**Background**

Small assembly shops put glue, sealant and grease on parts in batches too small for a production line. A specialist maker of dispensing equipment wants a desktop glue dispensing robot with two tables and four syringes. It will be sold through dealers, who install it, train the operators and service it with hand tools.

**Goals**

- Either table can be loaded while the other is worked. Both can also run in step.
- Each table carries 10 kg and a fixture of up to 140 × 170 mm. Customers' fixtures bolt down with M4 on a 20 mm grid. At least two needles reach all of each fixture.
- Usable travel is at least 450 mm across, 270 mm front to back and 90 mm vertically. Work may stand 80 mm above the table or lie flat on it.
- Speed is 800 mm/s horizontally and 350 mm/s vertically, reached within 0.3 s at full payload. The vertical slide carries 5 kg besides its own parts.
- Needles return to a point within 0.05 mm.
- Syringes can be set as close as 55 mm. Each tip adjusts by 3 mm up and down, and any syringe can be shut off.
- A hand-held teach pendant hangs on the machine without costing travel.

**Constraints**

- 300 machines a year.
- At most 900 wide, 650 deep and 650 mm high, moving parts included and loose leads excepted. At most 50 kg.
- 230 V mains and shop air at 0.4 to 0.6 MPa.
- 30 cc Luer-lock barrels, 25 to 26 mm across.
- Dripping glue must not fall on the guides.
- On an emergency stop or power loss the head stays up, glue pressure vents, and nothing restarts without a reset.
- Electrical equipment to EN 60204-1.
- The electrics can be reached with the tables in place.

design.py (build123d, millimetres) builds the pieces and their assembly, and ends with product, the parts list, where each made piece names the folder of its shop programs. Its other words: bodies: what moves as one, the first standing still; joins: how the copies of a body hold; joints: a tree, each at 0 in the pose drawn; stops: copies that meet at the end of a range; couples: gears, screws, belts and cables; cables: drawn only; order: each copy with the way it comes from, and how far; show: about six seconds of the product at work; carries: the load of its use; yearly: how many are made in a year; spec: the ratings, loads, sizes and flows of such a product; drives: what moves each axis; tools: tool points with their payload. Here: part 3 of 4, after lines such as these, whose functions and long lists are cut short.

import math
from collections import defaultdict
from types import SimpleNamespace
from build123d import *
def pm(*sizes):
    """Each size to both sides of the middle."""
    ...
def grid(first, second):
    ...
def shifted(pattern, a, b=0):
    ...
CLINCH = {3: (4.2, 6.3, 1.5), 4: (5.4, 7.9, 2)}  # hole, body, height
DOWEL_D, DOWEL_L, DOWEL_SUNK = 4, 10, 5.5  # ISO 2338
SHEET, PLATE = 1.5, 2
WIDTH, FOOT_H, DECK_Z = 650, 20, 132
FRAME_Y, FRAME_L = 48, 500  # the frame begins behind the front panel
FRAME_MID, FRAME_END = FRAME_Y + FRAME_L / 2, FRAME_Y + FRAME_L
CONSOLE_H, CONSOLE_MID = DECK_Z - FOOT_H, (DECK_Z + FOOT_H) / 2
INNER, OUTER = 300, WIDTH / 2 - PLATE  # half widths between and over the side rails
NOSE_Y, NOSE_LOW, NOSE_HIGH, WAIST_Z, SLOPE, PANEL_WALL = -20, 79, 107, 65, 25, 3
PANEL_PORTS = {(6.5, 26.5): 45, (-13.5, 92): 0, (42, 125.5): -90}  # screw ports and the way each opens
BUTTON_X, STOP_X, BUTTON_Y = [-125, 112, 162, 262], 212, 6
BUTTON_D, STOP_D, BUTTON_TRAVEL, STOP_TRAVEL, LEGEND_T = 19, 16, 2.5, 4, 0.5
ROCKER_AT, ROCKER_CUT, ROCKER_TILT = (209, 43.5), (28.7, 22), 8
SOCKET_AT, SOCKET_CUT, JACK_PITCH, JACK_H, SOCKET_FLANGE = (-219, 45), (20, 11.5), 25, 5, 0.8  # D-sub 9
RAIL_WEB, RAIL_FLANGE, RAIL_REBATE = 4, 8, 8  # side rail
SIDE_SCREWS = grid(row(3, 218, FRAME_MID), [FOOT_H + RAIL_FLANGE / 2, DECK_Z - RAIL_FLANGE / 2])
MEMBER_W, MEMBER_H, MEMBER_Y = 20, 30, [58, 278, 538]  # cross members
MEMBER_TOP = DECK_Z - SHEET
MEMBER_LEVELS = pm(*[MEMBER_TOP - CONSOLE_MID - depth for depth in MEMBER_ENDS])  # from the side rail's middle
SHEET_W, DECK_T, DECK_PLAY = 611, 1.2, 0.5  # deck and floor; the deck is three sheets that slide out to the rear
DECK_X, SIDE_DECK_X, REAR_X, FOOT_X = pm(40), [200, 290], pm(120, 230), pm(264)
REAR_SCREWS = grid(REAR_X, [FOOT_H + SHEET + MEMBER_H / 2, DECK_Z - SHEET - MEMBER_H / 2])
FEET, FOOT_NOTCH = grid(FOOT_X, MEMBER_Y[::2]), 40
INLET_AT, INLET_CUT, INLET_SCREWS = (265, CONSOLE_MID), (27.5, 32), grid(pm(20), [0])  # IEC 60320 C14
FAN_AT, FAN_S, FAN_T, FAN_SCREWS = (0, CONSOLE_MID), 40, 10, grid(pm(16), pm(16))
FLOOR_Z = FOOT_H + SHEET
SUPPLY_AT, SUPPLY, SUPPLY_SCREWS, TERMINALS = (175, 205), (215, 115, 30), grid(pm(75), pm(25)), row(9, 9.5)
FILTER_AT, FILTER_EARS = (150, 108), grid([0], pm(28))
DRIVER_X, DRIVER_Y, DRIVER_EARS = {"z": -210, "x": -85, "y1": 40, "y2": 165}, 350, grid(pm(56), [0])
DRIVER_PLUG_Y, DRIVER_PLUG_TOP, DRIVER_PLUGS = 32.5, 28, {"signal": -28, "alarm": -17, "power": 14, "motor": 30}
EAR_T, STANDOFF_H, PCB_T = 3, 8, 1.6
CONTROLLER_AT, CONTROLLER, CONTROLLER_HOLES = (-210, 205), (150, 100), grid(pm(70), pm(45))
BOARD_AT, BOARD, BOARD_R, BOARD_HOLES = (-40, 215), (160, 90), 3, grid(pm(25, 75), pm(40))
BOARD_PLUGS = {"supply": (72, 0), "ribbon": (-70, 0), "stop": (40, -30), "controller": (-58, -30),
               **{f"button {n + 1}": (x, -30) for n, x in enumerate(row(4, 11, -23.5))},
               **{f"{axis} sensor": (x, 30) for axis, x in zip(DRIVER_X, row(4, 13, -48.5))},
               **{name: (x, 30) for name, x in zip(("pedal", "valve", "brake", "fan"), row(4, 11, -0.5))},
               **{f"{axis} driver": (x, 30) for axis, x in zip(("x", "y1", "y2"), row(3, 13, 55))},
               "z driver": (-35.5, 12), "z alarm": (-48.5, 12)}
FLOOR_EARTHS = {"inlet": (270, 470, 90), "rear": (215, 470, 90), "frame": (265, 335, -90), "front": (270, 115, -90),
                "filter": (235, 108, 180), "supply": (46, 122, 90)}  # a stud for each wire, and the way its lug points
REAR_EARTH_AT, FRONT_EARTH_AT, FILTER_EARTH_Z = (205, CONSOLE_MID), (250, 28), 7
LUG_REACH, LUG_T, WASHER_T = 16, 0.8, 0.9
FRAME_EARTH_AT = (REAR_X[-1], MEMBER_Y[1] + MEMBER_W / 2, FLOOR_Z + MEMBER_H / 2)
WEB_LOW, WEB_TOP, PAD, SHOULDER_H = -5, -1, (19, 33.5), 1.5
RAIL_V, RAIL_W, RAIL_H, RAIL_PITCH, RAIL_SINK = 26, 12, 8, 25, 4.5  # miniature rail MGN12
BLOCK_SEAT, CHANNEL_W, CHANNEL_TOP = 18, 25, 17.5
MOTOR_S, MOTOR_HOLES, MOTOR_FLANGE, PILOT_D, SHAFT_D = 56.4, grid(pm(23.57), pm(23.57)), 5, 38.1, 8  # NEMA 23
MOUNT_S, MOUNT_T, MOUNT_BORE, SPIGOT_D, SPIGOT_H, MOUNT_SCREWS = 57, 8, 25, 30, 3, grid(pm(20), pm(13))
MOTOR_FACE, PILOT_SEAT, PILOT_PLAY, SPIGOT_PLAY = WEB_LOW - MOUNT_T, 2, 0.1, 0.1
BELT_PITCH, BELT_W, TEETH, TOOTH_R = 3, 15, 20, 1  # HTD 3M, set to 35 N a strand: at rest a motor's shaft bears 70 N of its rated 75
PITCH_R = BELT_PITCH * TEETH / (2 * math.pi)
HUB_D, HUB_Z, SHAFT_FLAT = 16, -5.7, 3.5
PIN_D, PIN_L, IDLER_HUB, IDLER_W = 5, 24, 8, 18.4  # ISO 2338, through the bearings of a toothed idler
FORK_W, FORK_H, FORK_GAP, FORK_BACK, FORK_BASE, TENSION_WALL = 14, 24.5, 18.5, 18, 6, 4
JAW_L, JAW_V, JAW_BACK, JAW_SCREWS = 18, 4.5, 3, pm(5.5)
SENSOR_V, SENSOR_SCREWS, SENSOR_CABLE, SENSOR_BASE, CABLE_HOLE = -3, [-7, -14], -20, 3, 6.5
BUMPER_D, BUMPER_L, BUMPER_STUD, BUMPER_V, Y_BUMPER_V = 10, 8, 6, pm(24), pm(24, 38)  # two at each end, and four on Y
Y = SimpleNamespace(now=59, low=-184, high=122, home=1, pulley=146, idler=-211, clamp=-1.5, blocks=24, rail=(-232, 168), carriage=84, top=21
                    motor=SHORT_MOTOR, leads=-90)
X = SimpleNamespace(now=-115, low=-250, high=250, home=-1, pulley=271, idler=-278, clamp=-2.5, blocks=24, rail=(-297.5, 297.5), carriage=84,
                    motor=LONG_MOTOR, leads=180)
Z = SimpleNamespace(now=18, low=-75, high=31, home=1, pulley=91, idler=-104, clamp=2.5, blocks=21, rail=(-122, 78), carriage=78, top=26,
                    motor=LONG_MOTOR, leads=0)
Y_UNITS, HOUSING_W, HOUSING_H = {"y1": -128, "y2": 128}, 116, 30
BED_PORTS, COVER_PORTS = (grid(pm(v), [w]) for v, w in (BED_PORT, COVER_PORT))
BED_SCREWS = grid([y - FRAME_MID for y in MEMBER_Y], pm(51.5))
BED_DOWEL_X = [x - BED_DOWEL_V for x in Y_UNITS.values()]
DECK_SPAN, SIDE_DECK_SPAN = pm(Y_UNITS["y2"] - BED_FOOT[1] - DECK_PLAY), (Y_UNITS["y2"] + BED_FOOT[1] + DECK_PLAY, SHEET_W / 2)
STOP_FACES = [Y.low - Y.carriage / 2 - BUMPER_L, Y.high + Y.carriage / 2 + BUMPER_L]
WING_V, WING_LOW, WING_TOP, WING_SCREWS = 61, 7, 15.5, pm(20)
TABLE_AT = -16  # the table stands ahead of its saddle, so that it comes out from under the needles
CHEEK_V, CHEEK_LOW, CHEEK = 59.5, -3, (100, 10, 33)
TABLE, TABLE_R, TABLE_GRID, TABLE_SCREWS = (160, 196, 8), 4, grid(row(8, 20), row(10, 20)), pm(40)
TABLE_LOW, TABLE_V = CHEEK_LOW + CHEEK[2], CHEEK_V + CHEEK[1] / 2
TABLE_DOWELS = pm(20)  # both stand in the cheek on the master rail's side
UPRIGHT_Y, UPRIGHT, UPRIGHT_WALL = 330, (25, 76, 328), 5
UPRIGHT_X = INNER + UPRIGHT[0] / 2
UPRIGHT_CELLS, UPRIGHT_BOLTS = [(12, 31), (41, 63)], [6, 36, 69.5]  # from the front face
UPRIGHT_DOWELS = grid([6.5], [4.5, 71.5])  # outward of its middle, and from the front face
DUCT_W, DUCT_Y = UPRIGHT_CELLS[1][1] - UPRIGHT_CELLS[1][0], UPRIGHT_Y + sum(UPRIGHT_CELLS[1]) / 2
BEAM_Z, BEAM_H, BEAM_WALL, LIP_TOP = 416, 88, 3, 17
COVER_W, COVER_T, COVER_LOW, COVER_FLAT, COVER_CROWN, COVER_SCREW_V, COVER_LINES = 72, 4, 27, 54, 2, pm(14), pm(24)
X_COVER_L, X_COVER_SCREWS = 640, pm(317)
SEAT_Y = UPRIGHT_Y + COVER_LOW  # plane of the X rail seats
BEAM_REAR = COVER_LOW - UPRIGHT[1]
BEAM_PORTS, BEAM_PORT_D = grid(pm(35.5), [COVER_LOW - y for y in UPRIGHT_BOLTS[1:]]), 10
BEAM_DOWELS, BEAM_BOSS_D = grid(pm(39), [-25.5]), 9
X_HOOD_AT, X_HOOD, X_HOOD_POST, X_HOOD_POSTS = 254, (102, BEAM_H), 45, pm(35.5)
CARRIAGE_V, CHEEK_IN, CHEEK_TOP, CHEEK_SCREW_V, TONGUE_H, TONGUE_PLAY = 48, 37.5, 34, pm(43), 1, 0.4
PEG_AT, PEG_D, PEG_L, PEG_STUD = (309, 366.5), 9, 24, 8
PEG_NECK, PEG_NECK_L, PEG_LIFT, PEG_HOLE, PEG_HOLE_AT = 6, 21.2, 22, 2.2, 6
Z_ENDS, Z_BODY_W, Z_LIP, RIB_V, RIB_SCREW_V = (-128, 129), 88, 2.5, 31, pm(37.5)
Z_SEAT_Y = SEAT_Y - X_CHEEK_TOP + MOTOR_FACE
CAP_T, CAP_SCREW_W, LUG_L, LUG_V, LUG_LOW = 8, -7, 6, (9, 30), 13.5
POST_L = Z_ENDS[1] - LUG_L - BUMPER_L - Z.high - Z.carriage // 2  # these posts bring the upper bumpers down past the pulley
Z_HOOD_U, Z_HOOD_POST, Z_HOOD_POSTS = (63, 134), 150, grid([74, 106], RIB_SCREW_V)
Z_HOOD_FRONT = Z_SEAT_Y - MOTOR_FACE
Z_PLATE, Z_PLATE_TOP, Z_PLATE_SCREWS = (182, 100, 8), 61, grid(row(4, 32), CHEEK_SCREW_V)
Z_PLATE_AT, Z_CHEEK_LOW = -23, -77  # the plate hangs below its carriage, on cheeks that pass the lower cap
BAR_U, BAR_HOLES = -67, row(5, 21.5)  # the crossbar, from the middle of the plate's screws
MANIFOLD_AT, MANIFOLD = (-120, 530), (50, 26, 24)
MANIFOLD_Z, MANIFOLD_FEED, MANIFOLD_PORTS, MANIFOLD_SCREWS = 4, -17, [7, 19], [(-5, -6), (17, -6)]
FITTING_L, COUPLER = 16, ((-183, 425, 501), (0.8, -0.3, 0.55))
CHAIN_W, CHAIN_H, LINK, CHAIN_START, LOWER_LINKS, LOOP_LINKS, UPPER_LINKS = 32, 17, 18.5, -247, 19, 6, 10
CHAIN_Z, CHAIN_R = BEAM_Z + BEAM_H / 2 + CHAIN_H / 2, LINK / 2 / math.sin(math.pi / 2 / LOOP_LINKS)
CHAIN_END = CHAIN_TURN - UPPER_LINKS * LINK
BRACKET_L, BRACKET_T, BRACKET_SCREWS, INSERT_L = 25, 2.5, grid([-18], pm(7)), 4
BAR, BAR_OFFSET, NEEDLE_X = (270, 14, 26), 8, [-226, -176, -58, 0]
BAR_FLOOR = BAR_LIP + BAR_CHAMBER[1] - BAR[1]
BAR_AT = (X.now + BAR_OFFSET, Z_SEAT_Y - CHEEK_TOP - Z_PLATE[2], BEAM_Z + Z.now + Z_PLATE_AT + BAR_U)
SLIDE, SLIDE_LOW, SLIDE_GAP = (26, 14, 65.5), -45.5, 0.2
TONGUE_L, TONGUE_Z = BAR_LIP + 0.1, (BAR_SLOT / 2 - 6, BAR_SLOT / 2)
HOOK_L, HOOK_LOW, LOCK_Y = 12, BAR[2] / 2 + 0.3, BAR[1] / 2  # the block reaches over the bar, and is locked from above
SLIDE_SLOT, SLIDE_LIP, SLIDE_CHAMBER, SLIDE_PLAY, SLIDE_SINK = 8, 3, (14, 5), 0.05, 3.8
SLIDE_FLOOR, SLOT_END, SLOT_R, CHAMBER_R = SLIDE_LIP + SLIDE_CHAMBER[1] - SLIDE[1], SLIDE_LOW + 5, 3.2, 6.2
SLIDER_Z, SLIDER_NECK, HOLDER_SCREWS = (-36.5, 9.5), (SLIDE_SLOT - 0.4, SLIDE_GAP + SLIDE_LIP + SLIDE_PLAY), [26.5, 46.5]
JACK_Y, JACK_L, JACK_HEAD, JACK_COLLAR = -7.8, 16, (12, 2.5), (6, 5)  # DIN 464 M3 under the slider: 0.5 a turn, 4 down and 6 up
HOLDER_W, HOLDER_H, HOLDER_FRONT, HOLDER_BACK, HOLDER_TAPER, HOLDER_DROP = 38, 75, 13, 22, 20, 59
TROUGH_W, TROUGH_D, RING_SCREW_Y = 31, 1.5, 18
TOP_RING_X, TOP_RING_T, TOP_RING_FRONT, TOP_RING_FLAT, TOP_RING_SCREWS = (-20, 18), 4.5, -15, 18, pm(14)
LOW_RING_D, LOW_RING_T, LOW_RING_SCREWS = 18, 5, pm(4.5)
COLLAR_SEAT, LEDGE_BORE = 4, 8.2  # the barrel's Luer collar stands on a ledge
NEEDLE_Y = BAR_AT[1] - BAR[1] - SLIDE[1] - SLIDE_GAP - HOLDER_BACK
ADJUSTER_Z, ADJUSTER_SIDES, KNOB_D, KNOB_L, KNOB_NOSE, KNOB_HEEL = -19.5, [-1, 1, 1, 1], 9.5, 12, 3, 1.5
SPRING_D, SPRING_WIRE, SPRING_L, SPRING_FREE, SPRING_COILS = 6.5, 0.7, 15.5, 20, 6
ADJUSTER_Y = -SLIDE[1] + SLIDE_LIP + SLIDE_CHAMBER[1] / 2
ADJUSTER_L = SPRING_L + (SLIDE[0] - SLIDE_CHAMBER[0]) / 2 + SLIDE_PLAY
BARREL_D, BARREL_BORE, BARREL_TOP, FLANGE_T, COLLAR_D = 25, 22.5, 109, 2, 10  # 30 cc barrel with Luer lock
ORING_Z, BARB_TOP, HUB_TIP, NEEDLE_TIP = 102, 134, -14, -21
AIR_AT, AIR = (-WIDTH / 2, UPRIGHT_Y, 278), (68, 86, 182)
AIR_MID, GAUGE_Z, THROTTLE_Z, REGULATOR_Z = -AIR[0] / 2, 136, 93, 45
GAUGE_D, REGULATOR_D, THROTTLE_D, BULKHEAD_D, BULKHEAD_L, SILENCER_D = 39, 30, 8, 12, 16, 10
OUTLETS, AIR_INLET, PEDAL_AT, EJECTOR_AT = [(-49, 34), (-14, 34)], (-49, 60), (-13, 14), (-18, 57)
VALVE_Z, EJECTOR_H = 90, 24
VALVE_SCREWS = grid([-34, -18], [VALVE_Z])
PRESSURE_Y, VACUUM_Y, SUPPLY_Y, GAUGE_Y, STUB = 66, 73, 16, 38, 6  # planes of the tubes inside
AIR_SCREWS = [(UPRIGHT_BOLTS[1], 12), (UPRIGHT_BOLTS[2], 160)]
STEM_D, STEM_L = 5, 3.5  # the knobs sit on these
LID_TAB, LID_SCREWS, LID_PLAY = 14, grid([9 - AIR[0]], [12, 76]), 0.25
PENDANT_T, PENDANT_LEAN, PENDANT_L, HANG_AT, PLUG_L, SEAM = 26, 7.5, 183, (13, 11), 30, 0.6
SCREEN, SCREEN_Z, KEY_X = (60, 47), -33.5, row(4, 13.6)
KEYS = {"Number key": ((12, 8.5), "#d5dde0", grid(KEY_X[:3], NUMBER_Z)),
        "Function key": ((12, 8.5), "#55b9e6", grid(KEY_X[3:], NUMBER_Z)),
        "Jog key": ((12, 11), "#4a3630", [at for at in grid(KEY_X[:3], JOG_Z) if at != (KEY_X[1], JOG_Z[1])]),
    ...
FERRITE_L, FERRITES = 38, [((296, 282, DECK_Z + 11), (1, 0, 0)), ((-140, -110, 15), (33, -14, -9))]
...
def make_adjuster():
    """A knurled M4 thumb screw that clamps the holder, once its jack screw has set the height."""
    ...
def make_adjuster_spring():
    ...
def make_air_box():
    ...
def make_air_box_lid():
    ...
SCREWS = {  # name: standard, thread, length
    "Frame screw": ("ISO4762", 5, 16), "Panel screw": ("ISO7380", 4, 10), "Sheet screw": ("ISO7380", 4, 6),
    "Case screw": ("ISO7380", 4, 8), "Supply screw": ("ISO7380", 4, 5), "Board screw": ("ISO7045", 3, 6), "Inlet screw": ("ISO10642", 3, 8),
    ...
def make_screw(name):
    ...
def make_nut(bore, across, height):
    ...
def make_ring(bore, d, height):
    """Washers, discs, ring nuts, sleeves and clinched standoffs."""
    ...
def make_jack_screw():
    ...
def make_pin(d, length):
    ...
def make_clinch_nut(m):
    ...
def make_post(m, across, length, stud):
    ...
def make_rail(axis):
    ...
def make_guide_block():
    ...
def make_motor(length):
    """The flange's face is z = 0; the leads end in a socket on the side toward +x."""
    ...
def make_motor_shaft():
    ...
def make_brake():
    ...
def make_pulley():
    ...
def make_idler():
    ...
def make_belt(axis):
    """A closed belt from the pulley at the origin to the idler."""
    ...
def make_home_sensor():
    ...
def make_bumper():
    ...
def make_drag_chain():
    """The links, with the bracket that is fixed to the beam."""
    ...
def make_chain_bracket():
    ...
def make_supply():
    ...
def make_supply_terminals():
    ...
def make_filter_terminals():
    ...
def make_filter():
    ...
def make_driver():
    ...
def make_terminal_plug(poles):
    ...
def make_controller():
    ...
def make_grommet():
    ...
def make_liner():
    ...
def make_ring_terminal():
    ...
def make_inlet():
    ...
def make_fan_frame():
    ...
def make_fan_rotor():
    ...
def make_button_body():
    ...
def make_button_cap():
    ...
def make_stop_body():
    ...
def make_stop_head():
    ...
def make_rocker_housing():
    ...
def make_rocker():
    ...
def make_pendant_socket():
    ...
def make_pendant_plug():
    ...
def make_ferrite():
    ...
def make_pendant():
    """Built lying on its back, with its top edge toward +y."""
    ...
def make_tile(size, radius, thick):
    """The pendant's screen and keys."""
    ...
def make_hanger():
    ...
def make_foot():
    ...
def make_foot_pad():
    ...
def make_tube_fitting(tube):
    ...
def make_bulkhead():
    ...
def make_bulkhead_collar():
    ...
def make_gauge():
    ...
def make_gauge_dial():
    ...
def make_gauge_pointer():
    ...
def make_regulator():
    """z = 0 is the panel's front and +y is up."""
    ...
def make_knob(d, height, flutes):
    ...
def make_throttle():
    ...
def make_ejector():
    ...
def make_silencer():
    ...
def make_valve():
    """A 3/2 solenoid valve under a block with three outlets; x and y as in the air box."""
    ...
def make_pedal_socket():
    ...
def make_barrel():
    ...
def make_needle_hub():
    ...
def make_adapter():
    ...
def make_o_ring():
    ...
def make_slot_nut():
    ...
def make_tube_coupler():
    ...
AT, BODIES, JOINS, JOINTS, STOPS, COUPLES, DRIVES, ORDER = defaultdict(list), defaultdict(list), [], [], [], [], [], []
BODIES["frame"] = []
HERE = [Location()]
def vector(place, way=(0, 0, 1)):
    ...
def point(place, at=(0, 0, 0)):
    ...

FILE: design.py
class Bench:
    """Puts copies, given in its own frame, into one body, and lists the steps."""

    def __init__(self, frame=Location(), body="frame", steps=ORDER):
        self.frame, self.body, self.steps = frame, body, steps

    def at(self, place=Location(), body=None):
        return Bench(self.frame * place, body or self.body, self.steps)

    def aside(self, name):
        """A bench for a group that is built first and then put as one."""
        group = {"group": name, "steps": []}
        ORDER.insert(next((n for n, step in enumerate(ORDER) if step.get("steps") is self.steps), len(ORDER)), group)
        return Bench(self.frame, self.body, group["steps"])

    def lay(self, name, places=HERE):
        names = [f"{name}-{len(AT[name]) + n + 1}" for n in range(len(places))]
        AT[name] += [self.frame * place for place in places]
        BODIES[self.body] += names
        return names

    def step(self, names, way="+Z", travel=700):
        if isinstance(way, list):
            self.steps.append({"put": names, "path": [vector(self.frame, move) for move in way]})
        elif way in WAY:
            self.steps.append({"put": names, "from": vector(self.frame, WAY[way]), "travel": travel})
        else:
            self.steps.append({"put": names, "in_place": way})
        return names

    def put(self, name, places=HERE, way="+Z", travel=700):
        return self.step(self.lay(name, places), way, travel)

    def drive(self, name, places, sense=1, travel=None):
        """Screws, nuts and fittings, each put along its own axis."""
        names, by_way = self.lay(name, places), defaultdict(list)
        for copy, place in zip(names, places):
            by_way[tuple(vector(self.frame * place, (0, 0, sense)))].append(copy)
        travel = travel or SCREWS.get(name, (0, 0, 12))[2] + 4
        self.steps += [{"put": copies, "from": list(way), "travel": travel} for way, copies in by_way.items()]
        return names

    def press(self, name, places, into, sense=1, travel=None):
        JOINS.extend([copy, into, "press"] for copy in self.drive(name, places, sense, travel))

    def joint(self, name, kind, body, way="+Z", **more):
        JOINTS.append({"name": name, "type": kind, "on": self.body, "moves": body, "at": point(self.frame), "axis": vector(self.frame, WAY[way]), **more})


def build_earth(bench, sheet, turn, wall=SHEET):
    """A stud in a wall, on a spot masked from the coat, with the lug of one wire."""
    bench.press("Earth stud", [Pos(0, 0, -wall)], sheet, -1)
    bench.put("Ring terminal", [Rot(0, 0, turn)], travel=12)
    bench.put("Lock washer", [Pos(0, 0, LUG_T)], travel=12)
    bench.drive("Earth nut", [Pos(0, 0, LUG_T + WASHER_T)])


def build_console():
    bench, flip = Bench(), Rot(0, 180, 0)
    rail, = bench.put("Side rail", [Pos(-INNER, FRAME_MID, CONSOLE_MID) * flip])
    JOINS.append([*bench.put("Grommet", on("-X", -INNER, [(DUCT_Y, CONSOLE_MID)]), "-X"), rail, "snap"])
    bench.press("Cable liner", [Pos(-UPRIGHT_X, DUCT_Y, DECK_Z - RAIL_FLANGE)], rail)
    for n, (y, upper) in enumerate(grid(MEMBER_Y, (True, False))):
        member = bench.aside(f"member {n + 1}").at(Pos(0, y, MEMBER_TOP) if upper else Pos(0, y, FLOOR_Z) * flip)
        bar, = member.put("Cross member")
        for_beds = on("+Z", -DOWEL_SUNK, grid(BED_DOWEL_X, [0])) if upper and y in MEMBER_Y[::2] else []
        member.press("Dowel", member_dowels(DOWEL_SUNK) + for_beds, bar)
        bench.step([f"@member {n + 1}"], "+X")
    rails = [rail, *bench.put("Side rail", [Pos(INNER, FRAME_MID, CONSOLE_MID)], "+X")]
    ends = shifted(grid(MEMBER_Y, MEMBER_LEVELS), 0, CONSOLE_MID)
    bench.drive("Frame screw", on("+X", INNER + RAIL_WEB, ends) + on("-X", -INNER - RAIL_WEB, ends))
    for side, rail in zip((-1, 1), rails):
        bench.press("Dowel", on("+Z", DECK_Z - DOWEL_SUNK, [(side * (UPRIGHT_X + x), UPRIGHT_Y + y) for x, y in UPRIGHT_DOWELS]), rail)
    lug = bench.at(Pos(*FRAME_EARTH_AT) * Rot(-90, 0, 0))  # the seats of the frame's screws are masked bare too, so this lug earths all of it
    lug.put("Ring terminal", travel=12)
    lug.put("Lock washer", [Pos(0, 0, LUG_T)], travel=12)
    lug.drive("Case screw", [Pos(0, 0, LUG_T + WASHER_T)])

    floor = bench.aside("floor")
    sheet, = floor.put("Floor", [Pos(0, 0, FOOT_H)])
    floor.press("Floor nut", on("-Z", FOOT_H, floor_nuts()), sheet)
    floor.press("Standoff", on("+Z", FOOT_H, floor_standoffs()), sheet, -1)
    for x, y, turn in FLOOR_EARTHS.values():
        build_earth(floor.at(Pos(x, y, FLOOR_Z)), sheet, turn)
    supply, mains_filter = (floor.at(Pos(*at, FLOOR_Z)) for at in (SUPPLY_AT, FILTER_AT))
    supply.step(supply.lay("Power supply") + supply.lay("Supply terminals"))
    floor.drive("Supply screw", on("-Z", FOOT_H, shifted(SUPPLY_SCREWS, *SUPPLY_AT)))
    mains_filter.step(mains_filter.lay("Mains filter") + mains_filter.lay("Filter terminals", [Location(), Rot(0, 0, 180)]))
    drivers = floor.put("Stepper driver", on("+Z", FLOOR_Z, grid(DRIVER_X.values(), [DRIVER_Y])))
    floor.drive("Case screw", on("+Z", FLOOR_Z + EAR_T, floor_nuts()))
    for driver, x in zip(drivers, DRIVER_X.values()):
        plugs = grid([x + DRIVER_PLUGS["signal"], x + DRIVER_PLUGS["motor"] - 5], [DRIVER_Y + DRIVER_PLUG_Y])
        floor.drive("Driver plug", on("+Z", FLOOR_Z + 12, plugs))
    floor.put("Controller", on("+Z", FOOT_H + STANDOFF_H, [CONTROLLER_AT]))
    floor.put("Interface board", on("+Z", FOOT_H + STANDOFF_H, [BOARD_AT]))
    floor.drive("Board screw", on("+Z", FOOT_H + STANDOFF_H + PCB_T, floor_standoffs()))
    bench.step(["@floor"], "-Z")
    bench.drive("Panel screw", on("-Z", FOOT_H, floor_screws()))

    for n, at in enumerate(FEET):
        foot = bench.aside(f"foot {n + 1}").at(Pos(*at))
        foot.step(foot.lay("Foot") + foot.lay("Foot pad"))
        foot.drive("Foot nut", on("+Z", FLOOR_Z - 4))
        bench.step([f"@foot {n + 1}"], "-Z")

    rear, inside = bench.aside("rear panel"), FRAME_END
    sheet, = rear.put("Rear panel", [Pos(0, inside, 0)])
    build_earth(rear.at(on("-Y", inside, [REAR_EARTH_AT])[0]), sheet, 180)
    rear.put("Mains inlet", [Pos(INLET_AT[0], inside + SHEET, INLET_AT[1]) * Rot(90, 180, 0)], "+Y")
    rear.drive("Inlet screw", on("+Y", inside + SHEET + 3, shifted(INLET_SCREWS, *INLET_AT)))
    fan = on("-Y", inside, [FAN_AT])
    rear.step(rear.lay("Fan", fan) + rear.lay("Fan rotor", fan), "-Y")
    rear.drive("Fan screw", on("+Y", inside + SHEET, shifted(FAN_SCREWS, *FAN_AT)))
    rear.drive("Small nut", on("-Y", inside, shifted(INLET_SCREWS, *INLET_AT)) + on("-Y", inside - FAN_T, shifted(FAN_SCREWS, *FAN_AT)))
    bench.step(["@rear panel"], "+Y")
    bench.drive("Case screw", on("+Y", inside + SHEET, REAR_SCREWS))


def close_console():
    """Every lead is plugged from above, before the deck goes in."""
    bench, middle = Bench(), Pos(0, 0, MEMBER_TOP + DECK_T / 2)
    bench.put("Deck", [middle], "+Y")
    bench.put("Side deck", [middle, middle * Rot(0, 180, 0)], "+Y")
    bench.drive("Sheet screw", on("+Z", MEMBER_TOP + DECK_T, grid(DECK_X + pm(*SIDE_DECK_X), MEMBER_Y[-1:])))


def build_front_panel():
    front = Bench().aside("front panel")
    panel, = front.put("Front panel")
    build_earth(front.at(Pos(*FRONT_EARTH_AT, FOOT_H + PANEL_WALL)), panel, 0, PANEL_WALL)
    for n, place in enumerate(on_slope(BUTTON_X)):
        button, name = front.at(place), f"button {n + 1}"
        button.step(button.lay("Button") + button.at(body=name).lay("Button cap"))
        button.put("Button nut", on("-Z", -PANEL_WALL), "-Z", 40)
        button.joint(name, "slide", name, "-Z", range=[0, BUTTON_TRAVEL])
    stop = front.at(on_slope([STOP_X])[0])
    stop.put("Stop legend")
    head = stop.at(Pos(0, 0, LEGEND_T))
    head.step(head.lay("Emergency stop") + head.at(body="stop head").lay("Stop head"))
    stop.put("Stop nut", on("-Z", -PANEL_WALL), "-Z", 40)
    head.joint("emergency stop", "slide", "stop head", "-Z", range=[0, STOP_TRAVEL])  # it latches down, and a twist frees it
    switch = front.at(on("-Y", 0, [ROCKER_AT])[0])
    pivot = switch.at(Pos(0, 0, 1))
    housing, _ = switch.step(switch.lay("Mains switch") + pivot.at(body="rocker").lay("Rocker", [Rot(0, ROCKER_TILT, 0)]))
    JOINS.append([housing, panel, "snap"])
    pivot.joint("mains rocker", "hinge", "rocker", "-Y", range=[0, 2 * ROCKER_TILT])
    front.put("Pendant socket", on("-Y", 0, [SOCKET_AT]), "-Y")
    front.drive("Jack post", on("-Y", -SOCKET_FLANGE, shifted(grid(pm(JACK_PITCH / 2), [0]), *SOCKET_AT)))
    bench = Bench()
    bench.step(["@front panel"], "-Y")
    for face, level, x in (("+X", WIDTH / 2, OUTER), ("-X", -WIDTH / 2, -WIDTH / 2)):
        bench.put("Side plate", [Pos(x, 0, 0)], face)
        bench.drive("Panel screw", on(face, level, SIDE_SCREWS + list(PANEL_PORTS)))


def build_drive(name, axis, frame, body, bed):
    """The bed of an axis with its motor, pulley and home sensor, as one group."""
    letter, stage = name[0].upper(), Bench(frame, body)
    motor = stage.aside(f"{name} motor").at(Pos(axis.pulley, 0, 0))
    turning, face = motor.at(body=f"{name} rotor"), [Pos(0, 0, MOTOR_FACE) * Rot(0, 0, axis.leads)]
    parts = motor.lay(f"{letter} motor", face) + turning.lay(f"{letter} motor shaft", [Pos(0, 0, MOTOR_FACE)])
    motor.step(parts + (motor.lay("Z brake", [Pos(0, 0, MOTOR_FACE - axis.motor)]) if axis is Z else []))
    pulley, = turning.put("Pulley")
    turning.drive("Pulley set screw", on("+X", SHAFT_FLAT + 4, [(0, HUB_Z)]) + on("+Y", SHAFT_D / 2 + 4, [(0, HUB_Z)]))
    motor.put("Motor mount", [Pos(0, 0, MOTOR_FACE)])
    motor.drive("Motor screw", on("-Z", MOTOR_FACE - MOTOR_FLANGE, MOTOR_HOLES))
    motor.joint(f"{name} motor", "hinge", f"{name} rotor")

    unit = stage.aside(f"{name} bed")
    unit.put(bed)
    unit.step([f"@{name} motor"], "-Z")
    unit.drive("Mount screw", on("+Z", WEB_TOP, shifted(MOUNT_SCREWS, axis.pulley)))
    sensor = unit.at(Pos(sensor_place(axis), SENSOR_V, WEB_TOP) * Rot(0, 0, 90 - 90 * axis.home))
    sensor.put("Home sensor")
    sensor.drive("Sensor screw", on("+Z", SENSOR_BASE, grid(SENSOR_SCREWS, [0])))
    return SimpleNamespace(name=name, axis=axis, stage=stage, unit=unit, motor=parts, pulley=pulley)


def build_guides(drive, bench, moving, carriage, end):
    """Rails, idler, belt and carriage; end is the face that the tension screw passes."""
    name, axis, letter = drive.name, drive.axis, drive.name[0].upper()
    car = bench.at(Pos(axis.now, 0, 0), moving)
    for v in pm(RAIL_V):
        bench.step(bench.lay(f"{letter} rail", [Pos(0, v, 0)]) + car.lay(f"{letter} guide block", on("+Z", 0, grid(pm(axis.blocks), [v]))))
    bench.drive("Rail screw", on("+Z", RAIL_H - RAIL_SINK, rail_screws(axis)))
    idler = bench.at(Pos(axis.idler, 0, 0))
    held = idler.aside(f"{name} fork")
    fork, = held.put("Idler fork", [Pos(0, 0, BELT_W / 2)])
    _, wheel = held.step(held.lay("Idler hub", [Pos(0, 0, (BELT_W - IDLER_W) / 2)]) + held.at(body=f"{name} idler").lay("Idler"), "+X")
    bench.step([f"@{name} fork"])
    belt, = bench.put(f"{letter} belt", [Pos(axis.pulley, 0, 0)], "wound")  # a closed loop, laid slack over the pulley and the still unpinned idler
    idler.press("Idler dowel", [Pos(0, 0, (BELT_W - PIN_L) / 2)], fork, travel=PIN_L + 4)
    idler.joint(f"{name} idler", "hinge", f"{name} idler")
    bench.put("Lock nut", on("+X", end, [(0, BELT_W / 2)]))
    bench.drive("Tension screw", on("-X", end - (UPRIGHT_WALL if axis is X else TENSION_WALL), [(0, BELT_W / 2)]))
    jaw, = car.put("Belt jaw", [Pos(axis.clamp, JAW_V, 0)])
    car.put("Belt keeper", [Pos(axis.clamp, JAW_V, CHANNEL_TOP) * Rot(180, 0, 0)])
    drive.carriage, = car.put(carriage)
    car.drive("Block screw", on("+Z", BLOCK_SEAT, block_screws(axis)))
    car.drive("Short jaw screw" if axis is Y else "Long jaw screw", on("+Z", axis.top, shifted(grid(JAW_SCREWS, [JAW_V]), axis.clamp)))
    bench.at(Pos(axis.now, 0, RAIL_H)).joint(name, "slide", moving, "+X", range=[axis.low - axis.now, axis.high - axis.now])
    COUPLES.append({"follows": f"{name} motor", "drive": name, "between": [jaw, drive.pulley], "belt": belt, "ratio": -360 / (TEETH * BELT_PITCH)})
    COUPLES.append({"follows": f"{name} idler", "drive": f"{name} motor", "between": [wheel, drive.pulley], "belt": belt})
    return car


def rate(drive, bumpers, running, holding, speed, **more):
    """Ends and drive of an axis; the torques in N m act on the pulley's pitch radius."""
    for end, bumper in zip((drive.axis.low, drive.axis.high), bumpers[::len(bumpers) // 2]):
        STOPS.append({"joint": drive.name, "at": end - drive.axis.now, "between": [drive.carriage, bumper]})
    DRIVES.append({"joint": drive.name, "by": drive.motor[:2], "rated": int(1000 * running / PITCH_R), "peak": int(1000 * holding / PITCH_R), "speed": speed, **more})


def build_y_unit(name, x):
    frame = Plane((x, FRAME_MID, DECK_Z - WEB_LOW), (0, 1, 0), (0, 0, 1)).location
    drive = build_drive(name, Y, frame, "frame", "Y bed")
    unit, bumpers, cheeks = drive.unit, [], []
    ends = [Pos(STOP_FACES[0], 0, 0), Pos(STOP_FACES[1], 0, 0) * Rot(0, 0, 180)]
    unit.put("Stop block", ends)
    unit.drive("Stop block screw", on("-Z", WEB_LOW, stop_block_screws()))
    car = build_guides(drive, unit, f"{name} table", "Y saddle", STOP_FACES[0])
    for end in map(unit.at, ends):
        bumpers += end.drive("Bumper", on("+X", 0, bumper_places(Y)))
    car = car.at(Pos(TABLE_AT, 0, 0))
    for turn in (0, 180):
        side = car.at(Rot(0, 0, turn))
        cheeks += side.put("Table cheek", [Pos(0, CHEEK_V, CHEEK_LOW)], "+Y")
        side.drive("Plate screw", on("+Y", CHEEK_V + CHEEK[1] - 4.5, grid(WING_SCREWS, [(WING_LOW + WING_TOP) / 2])))
    car.press("Dowel", on("+Z", TABLE_LOW - DOWEL_SUNK, grid(TABLE_DOWELS, [TABLE_V])), cheeks[0])
    stage, car = drive.stage, Bench(car.frame, car.body)
    stage.step([f"@{name} bed"])
    stage.drive("Bed screw", on("+Z", WEB_TOP, BED_SCREWS))
    stage.put("Y cover")
    for turn in (0, 180):
        end = stage.at(Rot(0, 0, turn))
        end.put("Y end plate", [Pos(FRAME_L / 2, 0, 0)], "+X")
        end.drive("Bed end screw", on("+X", FRAME_L / 2 + PLATE, BED_PORTS))
        end.drive("End plate screw", on("+X", FRAME_L / 2 + PLATE, COVER_PORTS))
    car.put("Table", [Pos(0, 0, TABLE_LOW)])
    car.drive("Plate screw", on("+Z", TABLE_LOW + TABLE[2] - 4.5, grid(TABLE_SCREWS, pm(TABLE_V))))
    rate(drive, bumpers, 0.4, 1.2, 800)


def build_bridge():
    drive = build_drive("x", X, Plane((0, SEAT_Y, BEAM_Z), (1, 0, 0), (0, -1, 0)).location, "frame", "Beam")
    stage, unit, feet = drive.stage, drive.unit, [Pos(x, UPRIGHT_Y, DECK_Z) for x in pm(UPRIGHT_X)]
    unit.press("Dowel", on("+X", INNER - DOWEL_SUNK, BEAM_DOWELS) + on("-X", DOWEL_SUNK - INNER, BEAM_DOWELS), "Beam-1")
    for name, foot, face in zip(("Left upright", "Right upright"), feet, ("-X", "+X")):
        upright = Bench(foot, steps=unit.steps)
        upright.put(name, way=face)
        upright.put("Upright cap", [Pos(0, 0, UPRIGHT[2])])
        upright.drive("Cap screw", on("+Z", UPRIGHT[2] + SHEET, grid([0], UPRIGHT_BOLTS[1:])))
    unit.drive("Beam screw", on("+X", WIDTH / 2 - 5, BEAM_PORTS) + on("-X", 5 - WIDTH / 2, BEAM_PORTS))
    stage.step(["@x bed"], "+Y")  # the whole bridge is set down on its four dowels
    for foot, out in zip(feet, pm(60)):
        Bench(foot).put("Upright screw", on("-Z", -RAIL_FLANGE, grid([0], UPRIGHT_BOLTS)), [(0, 0, -25), (out, 0, 0)])
    bumpers = stage.drive("Bumper", on("+X", -INNER, bumper_places(X)) + on("-X", INNER, bumper_places(X)))
    car = build_guides(drive, stage, "x carriage", "X carriage", -INNER)
    JOINTS[-1]["flexes"] = "Drag chain-1"
    rate(drive, bumpers, 0.63, 1.9, 800)
    stage.put("X cover")
    stage.drive("Cover screw", on("+Z", COVER_LOW + COVER_T, grid(X_COVER_SCREWS, COVER_SCREW_V)))
    posts, back = grid([X_HOOD_AT], X_HOOD_POSTS), BEAM_REAR - X_HOOD_POST - SHEET
    stage.drive("X hood post", on("-Z", BEAM_REAR, posts))
    stage.put("X motor hood", [Pos(X_HOOD_AT, 0, back)], "-Z")
    stage.drive("Sheet screw", on("-Z", back, posts))


def build_z_unit():
    frame = Plane((X.now, Z_SEAT_Y, BEAM_Z), (0, 0, 1), (0, -1, 0)).location
    drive = build_drive("z", Z, frame, "x carriage", "Z body")
    stage = drive.stage
    stage.step(["@z bed"], [(0, 0, 2), (300, 0, 0)])
    stage.drive("Z body screw", on("+Z", WEB_TOP - 4.5, grid(CHEEK_SCREW_V, RIB_SCREW_V)))
    low, high = stage.at(Pos(Z_ENDS[0], 0, 0)), stage.at(Pos(Z_ENDS[1], 0, 0) * Rot(0, 0, 180))
    for end in (low, high):
        end.put("Z cap", way="-X", travel=40)
        end.drive("Plate screw", on("-X", -TENSION_WALL, grid(RIB_SCREW_V, [CAP_SCREW_W])))
    car = build_guides(drive, stage, "z carriage", "Z carriage", Z_ENDS[0])
    way_in = [(BUMPER_STUD + 0.5, 0, 0), (0, 0, 60)]
    high.put("Bumper post", on("+X", LUG_L, bumper_places(Z)), way_in)
    bumpers = low.put("Bumper", on("+X", LUG_L, bumper_places(Z)), way_in) + high.put("Bumper", on("+X", LUG_L + POST_L, bumper_places(Z)), way_in)
    rate(drive, bumpers, 0.95, 1.9, 350, brake=True)
    stage.put("Z cover")
    stage.drive("Cover screw", on("+Z", COVER_LOW + COVER_T, z_cover_screws()))
    car.press("Dowel", on("+Z", CHEEK_TOP - DOWEL_SUNK, z_plate_dowels()), drive.carriage)
    plate = car.at(Pos(Z_PLATE_AT, 0, CHEEK_TOP))
    plate.put("Z plate")
    plate.drive("Plate screw", on("+Z", Z_PLATE[2] - 4.5, Z_PLATE_SCREWS))
    stage.drive("Z hood post", on("-Z", MOTOR_FACE, Z_HOOD_POSTS))

    bench, rear, top = Bench(body="x carriage"), Z_HOOD_FRONT + Z_HOOD_POST + SHEET, BEAM_Z + Z_HOOD_U[1]
    hood = bench.aside("z hood")
    sheet, = hood.put("Z motor hood", [Pos(X.now, Z_HOOD_FRONT, top)])
    hood.press("Clinch nut", on("-Y", rear - SHEET, shifted(MANIFOLD_SCREWS, *MANIFOLD_AT)), sheet)
    manifold = hood.at(Pos(MANIFOLD_AT[0], rear, MANIFOLD_AT[1]))
    manifold.put("Manifold", way="+Y")
    manifold.drive("Manifold screw", on("+Y", MANIFOLD[1], MANIFOLD_SCREWS))
    manifold.drive("Feed fitting", on("-Y", 0, [(MANIFOLD_FEED, MANIFOLD_Z)]))
    ports = grid(MANIFOLD_PORTS, [MANIFOLD_Z])
    manifold.drive("Tube fitting", on("+X", MANIFOLD[0] / 2, ports) + on("-X", -MANIFOLD[0] / 2, ports))
    bench.step(["@z hood"], "+Y")
    bench.drive("Sheet screw", on("+Y", rear, z_hood_screws()))
    chain = Bench()
    moving_end = [Pos(CHAIN_END, DUCT_Y, CHAIN_Z + 2 * CHAIN_R) * Rot(180, 0, 0)]
    # The chain is laid on the beam, and its end pushed into the hood's notch
    chain.step(chain.lay("Drag chain", [Pos(CHAIN_START, DUCT_Y, CHAIN_Z)]) + bench.lay("Chain bracket", moving_end), "threaded")
    chain.drive("Chain screw", on("+Z", BEAM_Z + BEAM_H / 2 + BRACKET_T, shifted(BRACKET_SCREWS, CHAIN_START, DUCT_Y)))
    bench.drive("Chain screw", on("+Z", top, shifted(BRACKET_SCREWS, CHAIN_END, DUCT_Y)))


def build_head():
    bar = Bench(Pos(*BAR_AT), "z carriage")
    bar.put("Crossbar", way="-Y")
    bar.drive("Bar screw", on("-Y", BAR_FLOOR + 3.2, shifted(grid(BAR_HOLES, [0]), -BAR_OFFSET)))
    for n, (x, side) in enumerate(zip(NEEDLE_X, ADJUSTER_SIDES)):
        block, face = Bench(Pos(x, BAR_AT[1] - BAR[1], BAR_AT[2]), "z carriage"), "+X" if side > 0 else "-X"
        loose = block.aside(f"block {n + 1}")
        loose.put("Slide block")
        loose.put("Slot nut", on("-Y", TONGUE_L), "+Y")
        loose.drive("Slide screw", on("-Y", SLIDE_FLOOR + SLIDE_SINK))  # tight on the tongue, the nut is a T-head that still slides in the bar
        loose.drive("Jack screw", on("-Z", SLIDER_Z[0] - JACK_L, [(0, JACK_Y)]))
        loose.drive("Adjuster spring", on(face, side * SLIDE[0] / 2, [(ADJUSTER_Y, ADJUSTER_Z)]))
        loose.put("Adjuster", on(face, side * (SLIDE[0] / 2 + SPRING_L), [(ADJUSTER_Y, ADJUSTER_Z)]), face, ADJUSTER_L + 2)
        block.step([f"@block {n + 1}"], "+X")
        block.drive("Lock screw", on("+Z", BAR[2] / 2 + SCREWS["Lock screw"][2], [(0, LOCK_Y)]))
    for n, x in enumerate(reversed(NEEDLE_X)):  # from the right, since each barrel screw reaches over to the left
        frame = Bench(Pos(x, NEEDLE_Y, BAR_AT[2] - HOLDER_DROP), "z carriage")
        syringe = frame.aside(f"syringe {n + 1}")
        adapter, = syringe.put("Adapter")
        seal, = syringe.put("O-ring", [Pos(0, 0, ORING_Z)], "opened")  # it is stretched over the plug into its groove
        barrel, = syringe.put("Barrel", way="-Z")
        syringe.steps[-1]["turn"] = {"at": point(frame.frame), "axis": [0, 0, 1], "angle": 90}
        hub, _ = syringe.step(syringe.lay("Needle hub") + syringe.lay("Needle", [Pos(0, 0, NEEDLE_TIP)]), "-Z")
        JOINS.extend([[hub, barrel, "press"], [seal, adapter, "press"], [seal, barrel, "press"]])
        holder = frame.aside(f"holder {n + 1}")
        holder.put("Holder plate")
        holder.put("Slider", [Pos(0, HOLDER_BACK, HOLDER_DROP)], "+Y")
        holder.drive("Bar screw", on("-Y", HOLDER_FRONT + TROUGH_D + 3.5, grid([0], HOLDER_SCREWS)))
        holder.put("Top ring", [Pos(0, 0, HOLDER_H)])
        holder.put("Lower ring", way="-Z")
        holder.drive("Ring screw", on("+Z", HOLDER_H + TOP_RING_T, grid(TOP_RING_SCREWS, [RING_SCREW_Y])) + on("-Z", -LOW_RING_T, grid(LOW_RING_SCREWS, [RING_SCREW_Y])))
        holder.step([f"@syringe {n + 1}"])
        holder.drive("Barrel screw", on("-X", -BARREL_D / 2 - SCREWS["Barrel screw"][2], [(0, HOLDER_H + TOP_RING_T / 2)]))
        holder.drive("Collar screw", on("-X", -COLLAR_D / 2 - SCREWS["Collar screw"][2], [(0, -COLLAR_SEAT / 2)]))
        frame.step([f"@holder {n + 1}"], [(0, 0, SLIDE[2] - 5), (0, -400, 0)])


def build_air_box():
    bench, (width, depth, height) = Bench(Pos(*AIR_AT)), AIR
    bench.put("Air box", way="-X")
    bench.drive("Air box screw", on("-X", -SHEET, AIR_SCREWS))
    gauge, regulator, throttle = (bench.at(place) for place in on("-Y", 0, grid([AIR_MID], [GAUGE_Z, REGULATOR_Z, THROTTLE_Z])))
    case, *parts = gauge.step(gauge.lay("Gauge") + gauge.lay("Gauge dial", [Pos(0, 0, 1)]) + gauge.lay("Gauge pointer", [Pos(0, 0, 2) * Rot(0, 0, 130)])
                              + gauge.lay("Gauge glass", [Pos(0, 0, 4)]))
    JOINS.extend([part, case, "press"] for part in parts)  # the gauge comes whole, and its pointer turns with the pressure
    gauge.put("Gauge nut", on("-Z", -SHEET), [(0, 0, -GAUGE_Y - 8), (-100, 0, 0)])
    for bench_at, name in ((regulator, "Regulator"), (throttle, "Throttle")):
        body, = bench_at.put(name, way=[(0, 0, -7 - STEM_L - SHEET - 0.2), (-100, 0, 0)])
        bench_at.drive(f"{name} nut", HERE)
        bench_at.press(f"{name} knob", [Pos(0, 0, 7)], body)  # the knob turns with its valve's own stem
    bench.put("Valve", [Pos(0, 0, VALVE_Z)], "-X")
    bench.drive("Sensor screw", on("+Y", depth, VALVE_SCREWS))
    bench.put("Ejector", on("+Z", SHEET, [EJECTOR_AT]), "-X")
    bench.drive("Silencer", on("-Z", 0, [EJECTOR_AT]))
    bench.drive("Pedal socket", on("-Z", 0, [PEDAL_AT]))
    for face, level, inward, pattern in (("+Z", height, -1, OUTLETS), ("-Z", 0, 1, [AIR_INLET])):
        places = on(face, level, pattern)
        for place in places:  # each collar slides, captive in its fitting
            JOINS.append([*bench.step(bench.lay("Bulkhead fitting", [place]) + bench.lay("Bulkhead collar", [place * Pos(0, 0, 8.5)]), face, 40), "press"])
        nuts = pattern + [PEDAL_AT] * (inward > 0)
        bench.put("Bulkhead nut", on("+Z" if inward > 0 else "-Z", level + inward * SHEET, nuts), [(0, 0, inward * (BULKHEAD_L - 1)), (-100, 0, 0)])
    lid = bench.aside("air box lid")
    sheet, = lid.put("Air box lid")
    lid.press("Clinch nut", on("-Z", height - 2 * SHEET - LID_PLAY, LID_SCREWS) + on("+Z", 2 * SHEET + LID_PLAY, LID_SCREWS), sheet)
    bench.step(["@air box lid"], "-X")
    bench.drive("Sensor screw", on("+Z", height, LID_SCREWS) + on("-Z", 0, LID_SCREWS))


PENDANT_FRAME = Pos(PEG_AT[0], UPRIGHT_Y - 1, PEG_AT[1]) * Rot(90, 0, -PENDANT_LEAN) * Pos(-HANG_AT[0], -HANG_AT[1], 0)
PENDANT_PLUG = PENDANT_FRAME * on("-Y", -PENDANT_L, [(0, PENDANT_T / 2)])[0]

CONSOLE_PLUG = on("-Y", -SOCKET_FLANGE - JACK_H, [SOCKET_AT])[0]


def build_pendant():
    bench = Bench()
    bench.drive("Pendant peg", on("-Y", UPRIGHT_Y, [PEG_AT]))
    pendant = Bench(PENDANT_FRAME, "pendant")
    unit = pendant.lay("Pendant") + pendant.lay("Pendant hanger", [Pos(0, 0, PENDANT_T / 2)]) + pendant.lay("Pendant screen", [Pos(0, SCREEN_Z, PENDANT_T - 3)])
    for name, (_, _, pattern) in KEYS.items():
        unit += pendant.lay(name, on("+Z", PENDANT_T, pattern))
    pendant.step(unit, [(0, 2, 0), (0, 0, 300)])
    Bench(body="pendant").press("Pendant plug", [PENDANT_PLUG], "Pendant-1", travel=12)
    bench.press("Pendant plug", [CONSOLE_PLUG], "Pendant socket-1")
    # The Z unit passes in front of the pendant, so X has its whole travel while it hangs here.
    bench.at(Pos(PEG_AT[0], UPRIGHT_Y, PEG_AT[1]) * Rot(90 - PEG_LIFT, 0, 0)).joint("pendant off its peg", "slide", "pendant", range=[0, 7], loose=True)
    Bench(body="x carriage").put("Tube coupler", [Plane(COUPLER[0], z_dir=COUPLER[1]).location], "-X")
    for centre, way in FERRITES:
        bench.put("Ferrite", [Plane(centre, z_dir=way).location], "threaded")  # it comes moulded on the cable


build_console()
for unit_name, unit_x in Y_UNITS.items():
    build_y_unit(unit_name, unit_x)
build_bridge()
build_front_panel()
build_z_unit()
build_head()
build_air_box()
close_console()
build_pendant()


def copies(name, piece):
    return [place * piece for place in AT[name]]


def screws(name):
    return copies(name, make_screw(name))


if __name__ == "__main__":
    assembly = Compound(children=[
        *copies("Front panel", make_front_panel()),  # Front panel
        *copies("Side rail", make_side_rail()),  # Side rail
        *copies("Cross member", make_cross_member()),  # Cross member
        *copies("Side plate", make_side_plate()),  # Side plate
        *copies("Deck", make_deck(DECK_SPAN, DECK_X)),  # Deck
        *copies("Side deck", make_deck(SIDE_DECK_SPAN, SIDE_DECK_X)),  # Side deck
        *copies("Floor", make_floor()),  # Floor
        *copies("Rear panel", make_rear_panel()),  # Rear panel
        *copies("Interface board", make_interface_board()),  # Interface board
        *copies("Motor mount", make_motor_mount()),  # Motor mount
        *copies("Idler fork", make_idler_fork()),  # Idler fork
        *copies("Belt jaw", make_belt_jaw()),  # Belt jaw
        *copies("Belt keeper", make_belt_keeper()),  # Belt keeper
        *copies("Y bed", make_y_bed()),  # Y bed
        *copies("Y cover", make_y_cover()),  # Y cover
        *copies("Y end plate", make_y_end_plate()),  # Y end plate
        *copies("Stop block", make_stop_block()),  # Stop block
        *copies("Y saddle", make_y_saddle()),  # Y saddle
        *copies("Table cheek", make_table_cheek()),  # Table cheek
        *copies("Table", make_table()),  # Table
        *copies("Left upright", make_left_upright()),  # Left upright
        *copies("Right upright", make_right_upright()),  # Right upright
        *copies("Upright cap", make_upright_cap()),  # Upright cap
        *copies("Pendant peg", make_pendant_peg()),  # Pendant peg
        *copies("Beam", make_beam()),  # Beam
        *copies("X cover", make_x_cover()),  # X cover
        *copies("X carriage", make_x_carriage()),  # X carriage
        *copies("X motor hood", make_x_motor_hood()),  # X motor hood
        *copies("Z body", make_z_body()),  # Z body
        *copies("Z cap", make_z_cap()),  # Z cap
        *copies("Z cover", make_z_cover()),  # Z cover
        *copies("Z carriage", make_z_carriage()),  # Z carriage
        *copies("Z plate", make_z_plate()),  # Z plate
        *copies("Z motor hood", make_z_motor_hood()),  # Z motor hood
        *copies("Manifold", make_manifold()),  # Manifold
        *copies("Crossbar", make_crossbar()),  # Crossbar
        *copies("Slide block", make_slide_block()),  # Slide block
        *copies("Slider", make_slider()),  # Slider
        *copies("Holder plate", make_holder_plate()),  # Holder plate
        *copies("Top ring", make_top_ring()),  # Top ring
        *copies("Lower ring", make_lower_ring()),  # Lower ring
        *copies("Adjuster", make_adjuster()),  # Adjuster
        *copies("Adjuster spring", make_adjuster_spring()),  # Adjuster spring
        *copies("Air box", make_air_box()),  # Air box
        *copies("Air box lid", make_air_box_lid()),  # Air box lid
        *copies("Y rail", make_rail(Y)),  # Y rail
        *copies("X rail", make_rail(X)),  # X rail
        *copies("Z rail", make_rail(Z)),  # Z rail
        *copies("Y guide block", make_guide_block()),  # Y guide block
        *copies("X guide block", make_guide_block()),  # X guide block
        *copies("Z guide block", make_guide_block()),  # Z guide block
        *copies("Y motor", make_motor(Y.motor)),  # Y motor
        *copies("X motor", make_motor(X.motor)),  # X motor
        *copies("Z motor", make_motor(Z.motor)),  # Z motor
        *copies("Y motor shaft", make_motor_shaft()),  # Y motor shaft
        *copies("X motor shaft", make_motor_shaft()),  # X motor shaft
        *copies("Z motor shaft", make_motor_shaft()),  # Z motor shaft
        *copies("Z brake", make_brake()),  # Z brake
        *copies("Pulley", make_pulley()),  # Pulley
        *copies("Y belt", make_belt(Y)),  # Y belt
        *copies("X belt", make_belt(X)),  # X belt
        *copies("Z belt", make_belt(Z)),  # Z belt
        *copies("Idler", make_idler()),  # Idler
        *copies("Idler hub", make_ring(PIN_D, IDLER_HUB, IDLER_W)),  # Idler hub
        *copies("Idler dowel", make_pin(PIN_D, PIN_L)),  # Idler dowel
        *copies("Home sensor", make_home_sensor()),  # Home sensor
        *copies("Bumper", make_bumper()),  # Bumper
        *copies("Bumper post", make_post(4, 7, POST_L, BUMPER_STUD)),  # Bumper post
        *copies("Drag chain", make_drag_chain()),  # Drag chain
        *copies("Chain bracket", make_chain_bracket()),  # Chain bracket
        *copies("Power supply", make_supply()),  # Power supply
        *copies("Supply terminals", make_supply_terminals()),  # Supply terminals
        *copies("Mains filter", make_filter()),  # Mains filter
        *copies("Filter terminals", make_filter_terminals()),  # Filter terminals
        *copies("Stepper driver", make_driver()),  # Stepper driver
        *copies("Driver plug", make_terminal_plug(6)),  # Driver plug
        *copies("Controller", make_controller()),  # Controller
        *copies("Grommet", make_grommet()),  # Grommet
        *copies("Cable liner", make_liner()),  # Cable liner
        *copies("Ring terminal", make_ring_terminal()),  # Ring terminal
        *copies("Lock washer", make_ring(4.1, 7.6, WASHER_T)),  # Lock washer
        *copies("Mains inlet", make_inlet()),  # Mains inlet
        *copies("Fan", make_fan_frame()),  # Fan
        *copies("Fan rotor", make_fan_rotor()),  # Fan rotor
        *copies("Button", make_button_body()),  # Button
        *copies("Button cap", make_button_cap()),  # Button cap
        *copies("Button nut", make_nut(BUTTON_D, 22, 3)),  # Button nut
        *copies("Emergency stop", make_stop_body()),  # Emergency stop
        *copies("Stop head", make_stop_head()),  # Stop head
        *copies("Stop nut", make_ring(STOP_D, 20, 4)),  # Stop nut
        *copies("Stop legend", make_ring(STOP_D + 0.2, 38, LEGEND_T)),  # Stop legend
        *copies("Mains switch", make_rocker_housing()),  # Mains switch
        *copies("Rocker", make_rocker()),  # Rocker
        *copies("Pendant socket", make_pendant_socket()),  # Pendant socket
        *copies("Jack post", make_post(3, 4.8, JACK_H, 5)),  # Jack post
        *copies("Pendant plug", make_pendant_plug()),  # Pendant plug
        *copies("Ferrite", make_ferrite()),  # Ferrite
        *copies("Pendant", make_pendant()),  # Pendant
        *copies("Pendant hanger", make_hanger()),  # Pendant hanger
        *copies("Pendant screen", make_tile(SCREEN, 0.5, 0.4)),  # Pendant screen
        *copies("Number key", make_tile(KEYS["Number key"][0], 1.5, 0.8)),  # Number key
        *copies("Function key", make_tile(KEYS["Function key"][0], 1.5, 0.8)),  # Function key
        *copies("Jog key", make_tile(KEYS["Jog key"][0], 1.5, 0.8)),  # Jog key
        *copies("Run key", make_tile(KEYS["Run key"][0], 1.5, 0.8)),  # Run key
        *copies("Mode key", make_tile(KEYS["Mode key"][0], 1.5, 0.8)),  # Mode key
        *copies("Halt key", make_tile(KEYS["Halt key"][0], 1.5, 0.8)),  # Halt key
        *copies("Soft key", make_tile(KEYS["Soft key"][0], 1.5, 0.8)),  # Soft key
        *copies("Enter key", make_tile(KEYS["Enter key"][0], 1.5, 0.8)),  # Enter key
        *copies("Foot", make_foot()),  # Foot
        *copies("Foot pad", make_foot_pad()),  # Foot pad
        *copies("Tube fitting", make_tube_fitting(4)),  # Tube fitting
        *copies("Feed fitting", make_tube_fitting(6)),  # Feed fitting
        *copies("Bulkhead fitting", make_bulkhead()),  # Bulkhead fitting
        *copies("Bulkhead collar", make_bulkhead_collar()),  # Bulkhead collar
        *copies("Bulkhead nut", make_nut(BULKHEAD_D, 14, 3)),  # Bulkhead nut
        *copies("Gauge", make_gauge()),  # Gauge
        *copies("Gauge dial", make_gauge_dial()),  # Gauge dial
        *copies("Gauge pointer", make_gauge_pointer()),  # Gauge pointer
        *copies("Gauge glass", make_pin(34, 1.2)),  # Gauge glass
        *copies("Gauge nut", make_ring(GAUGE_D, 45, 4)),  # Gauge nut
        *copies("Regulator", make_regulator()),  # Regulator
        *copies("Regulator nut", make_ring(REGULATOR_D, 36, 7)),  # Regulator nut
        *copies("Regulator knob", make_knob(27, 22, 16)),  # Regulator knob
        *copies("Throttle", make_throttle()),  # Throttle
        *copies("Throttle nut", make_nut(THROTTLE_D, 11, 3)),  # Throttle nut
        *copies("Throttle knob", make_knob(14, 12, 24)),  # Throttle knob
        *copies("Valve", make_valve()),  # Valve
        *copies("Ejector", make_ejector()),  # Ejector
        *copies("Silencer", make_silencer()),  # Silencer
        *copies("Pedal socket", make_pedal_socket()),  # Pedal socket
        *copies("Tube coupler", make_tube_coupler()),  # Tube coupler
        *copies("Barrel", make_barrel()),  # Barrel
        *copies("Needle hub", make_needle_hub()),  # Needle hub
        *copies("Needle", make_ring(0.6, 0.9, HUB_TIP - NEEDLE_TIP + 5)),  # Needle
        *copies("Adapter", make_adapter()),  # Adapter
        *copies("O-ring", make_o_ring()),  # O-ring
        *copies("Slot nut", make_slot_nut()),  # Slot nut
        *copies("Jack screw", make_jack_screw()),  # Jack screw
        *copies("Dowel", make_pin(DOWEL_D, DOWEL_L)),  # Dowel
        *copies("X hood post", make_post(4, 7, X_HOOD_POST, 6)),  # X hood post
        *copies("Z hood post", make_post(4, 7, Z_HOOD_POST, 8)),  # Z hood post
        *copies("Floor nut", make_clinch_nut(4)),  # Floor nut
        *copies("Clinch nut", make_clinch_nut(3)),  # Clinch nut
        *copies("Standoff", make_ring(3, CLINCH[3][0], STANDOFF_H)),  # Standoff
        *copies("Earth stud", make_pin(4, 12)),  # Earth stud
        *copies("Earth nut", make_nut(4, 7, 3.2)),  # Earth nut
        *copies("Small nut", make_nut(3, 5.5, 2.4)),  # Small nut
        *copies("Lock nut", make_nut(4, 7, 2)),  # Lock nut
        *copies("Foot nut", make_nut(8, 13, 4)),  # Foot nut
        *screws("Frame screw"),  # Frame screw
        *screws("Panel screw"),  # Panel screw
        *screws("Sheet screw"),  # Sheet screw
        *screws("Case screw"),  # Case screw
        *screws("Supply screw"),  # Supply screw
        *screws("Board screw"),  # Board screw
        *screws("Inlet screw"),  # Inlet screw
        *screws("Fan screw"),  # Fan screw
        *screws("Upright screw"),  # Upright screw
        *screws("Beam screw"),  # Beam screw
        *screws("Cap screw"),  # Cap screw
        *screws("Rail screw"),  # Rail screw
        *screws("Block screw"),  # Block screw
        *screws("Mount screw"),  # Mount screw
        *screws("Motor screw"),  # Motor screw
        *screws("Pulley set screw"),  # Pulley set screw
        *screws("Sensor screw"),  # Sensor screw
        *screws("Tension screw"),  # Tension screw
        *screws("Short jaw screw"),  # Short jaw screw
        *screws("Long jaw screw"),  # Long jaw screw
        *screws("Stop block screw"),  # Stop block screw
        *screws("Bed screw"),  # Bed screw
        *screws("Plate screw"),  # Plate screw
        *screws("Z body screw"),  # Z body screw
        *screws("End plate screw"),  # End plate screw
        *screws("Bed end screw"),  # Bed end screw
        *screws("Lock screw"),  # Lock screw
        *screws("Cover screw"),  # Cover screw
        *screws("Chain screw"),  # Chain screw
        *screws("Manifold screw"),  # Manifold screw
        *screws("Bar screw"),  # Bar screw
        *screws("Slide screw"),  # Slide screw
        *screws("Ring screw"),  # Ring screw
        *screws("Barrel screw"),  # Barrel screw
        *screws("Collar screw"),  # Collar screw
        *screws("Air box screw"),  # Air box screw
    ])

# ================================================================ cables and tubes
# Mains, 230 V 2 A: fused inlet, two-pole rocker, filter, supply. Earth goes to a stud of its own on the floor; from five more
#   studs one wire each goes on to the supply, the filter, the frame and the front and rear panels.
# 24 V, 14.6 A from the supply to the interface board, fused at 15 A. A 2 A polyfuse feeds the controller (0.3 A), the fan,
#   the four home sensors and, through the stop button's NC contact, two relays' coils, the Z brake (0.4 A) and the valve (0.2 A).
# 24 V switched by those relays (16 A, in series): four drivers (18 to 50 V, 3 A a phase, 2.5 A in at most).
#   The reset button (the third) charges the drivers through 4.7 ohm, and at 21 V the relays close and hold themselves.
#   The stop button, or a sag under 21 V, drops them, closes the brake and vents the syringes, until reset is pressed again.
#   The Z driver has 14 mF behind diodes, and so holds the head for 55 ms while the brake closes; its alarm closes the brake too.
#   The controller enables the drivers only on READY, and not at all if the point between the two relays is live without it (a weld).
# Each motor hangs on its driver by four cores of 0.75 mm2; each driver takes step, direction and enable from the controller.
# Sensors, buttons, foot switch and the stop circuit's state reach the controller's inputs by the ribbon, which also
#   carries its outputs for brake and valve. The pendant has its serial link and supply from the controller.
# Air: inlet, regulator with gauge, valve, drag chain, manifold, four adapters; needle valve and ejector give the suck-back.
#   The manifold's fittings seal themselves: a head is shut off by pulling its tube.
CABLES = []
BLACK, GREY, BROWN, BLUE, EARTH, RED = "black rubber", "grey plastic", "brown plastic", "blue plastic", "green plastic", "red plastic"
MOTOR_CABLE, THIN_CABLE, FREE = 5.5, 2.8, 200


def cable(d, finish, *way, radius=0):
    """A cable round corners (x, y, z) or (x, y, z, radius); a body's name stands before the corners that it carries."""
    body, corners = "frame", []
    for item in way:
        if isinstance(item, str):
            body = item
        else:
            corners.append((body, Vector(*item[:3]), item[3] if len(item) > 3 else radius or 3.3 * d))
    legs = [b[1] - a[1] for a, b in zip(corners, corners[1:])]
    heads = [leg.normalized() for leg in legs]
    cuts = [0] + [r * math.tan(math.radians(a.get_angle(b)) / 2) for (_, _, r), a, b in zip(corners[1:], heads, heads[1:])] + [0]
    room = [min(1, leg.length / max(a + b, 1e-6)) for leg, a, b in zip(legs, cuts, cuts[1:])]
    through = [(*corners[0][:2], heads[0])]
    for n, (body, at, _) in enumerate(corners[1:-1], 1):
        cut = cuts[n] * min(room[n - 1], room[n])
        through += [(body, at - heads[n - 1] * cut, heads[n - 1]), (body, at + heads[n] * cut, heads[n])]
    through.append((*corners[-1][:2], heads[-1]))
    through = [entry for entry, before in zip(through, [None] + through) if not before or (entry[1] - before[1]).length > 0.5]
    CABLES.append({"d": d, "finish": finish, "through": [[body, [round(c, 2) for c in at], [round(c, 3) for c in head]] for body, at, head in through]})


def plug(name, level):
    """The last two corners of a cable that comes down on a plug of the interface board."""
    x, y = shifted([BOARD_PLUGS[name]], *BOARD_AT)[0]
    return (x, y, level), (x, y, FOOT_H + STANDOFF_H + PCB_T + 7)


def terminal(axis, kind, level):
    x, y = DRIVER_X[axis] + DRIVER_PLUGS[kind], DRIVER_Y + DRIVER_PLUG_Y
    return (x, y, level), (x, y, FLOOR_Z + DRIVER_PLUG_TOP)


def header(at, level):
    x, y = shifted([at], *CONTROLLER_AT)[0]
    return (x, y, level), (x, y, FOOT_H + STANDOFF_H + 11)


def dogleg(start, lane, end):
    """Up from one plug, along x in a lane, and down on another."""
    return (*start[::-1], (start[0][0], lane, start[0][2]), (end[0][0], lane, end[0][2]), *end)
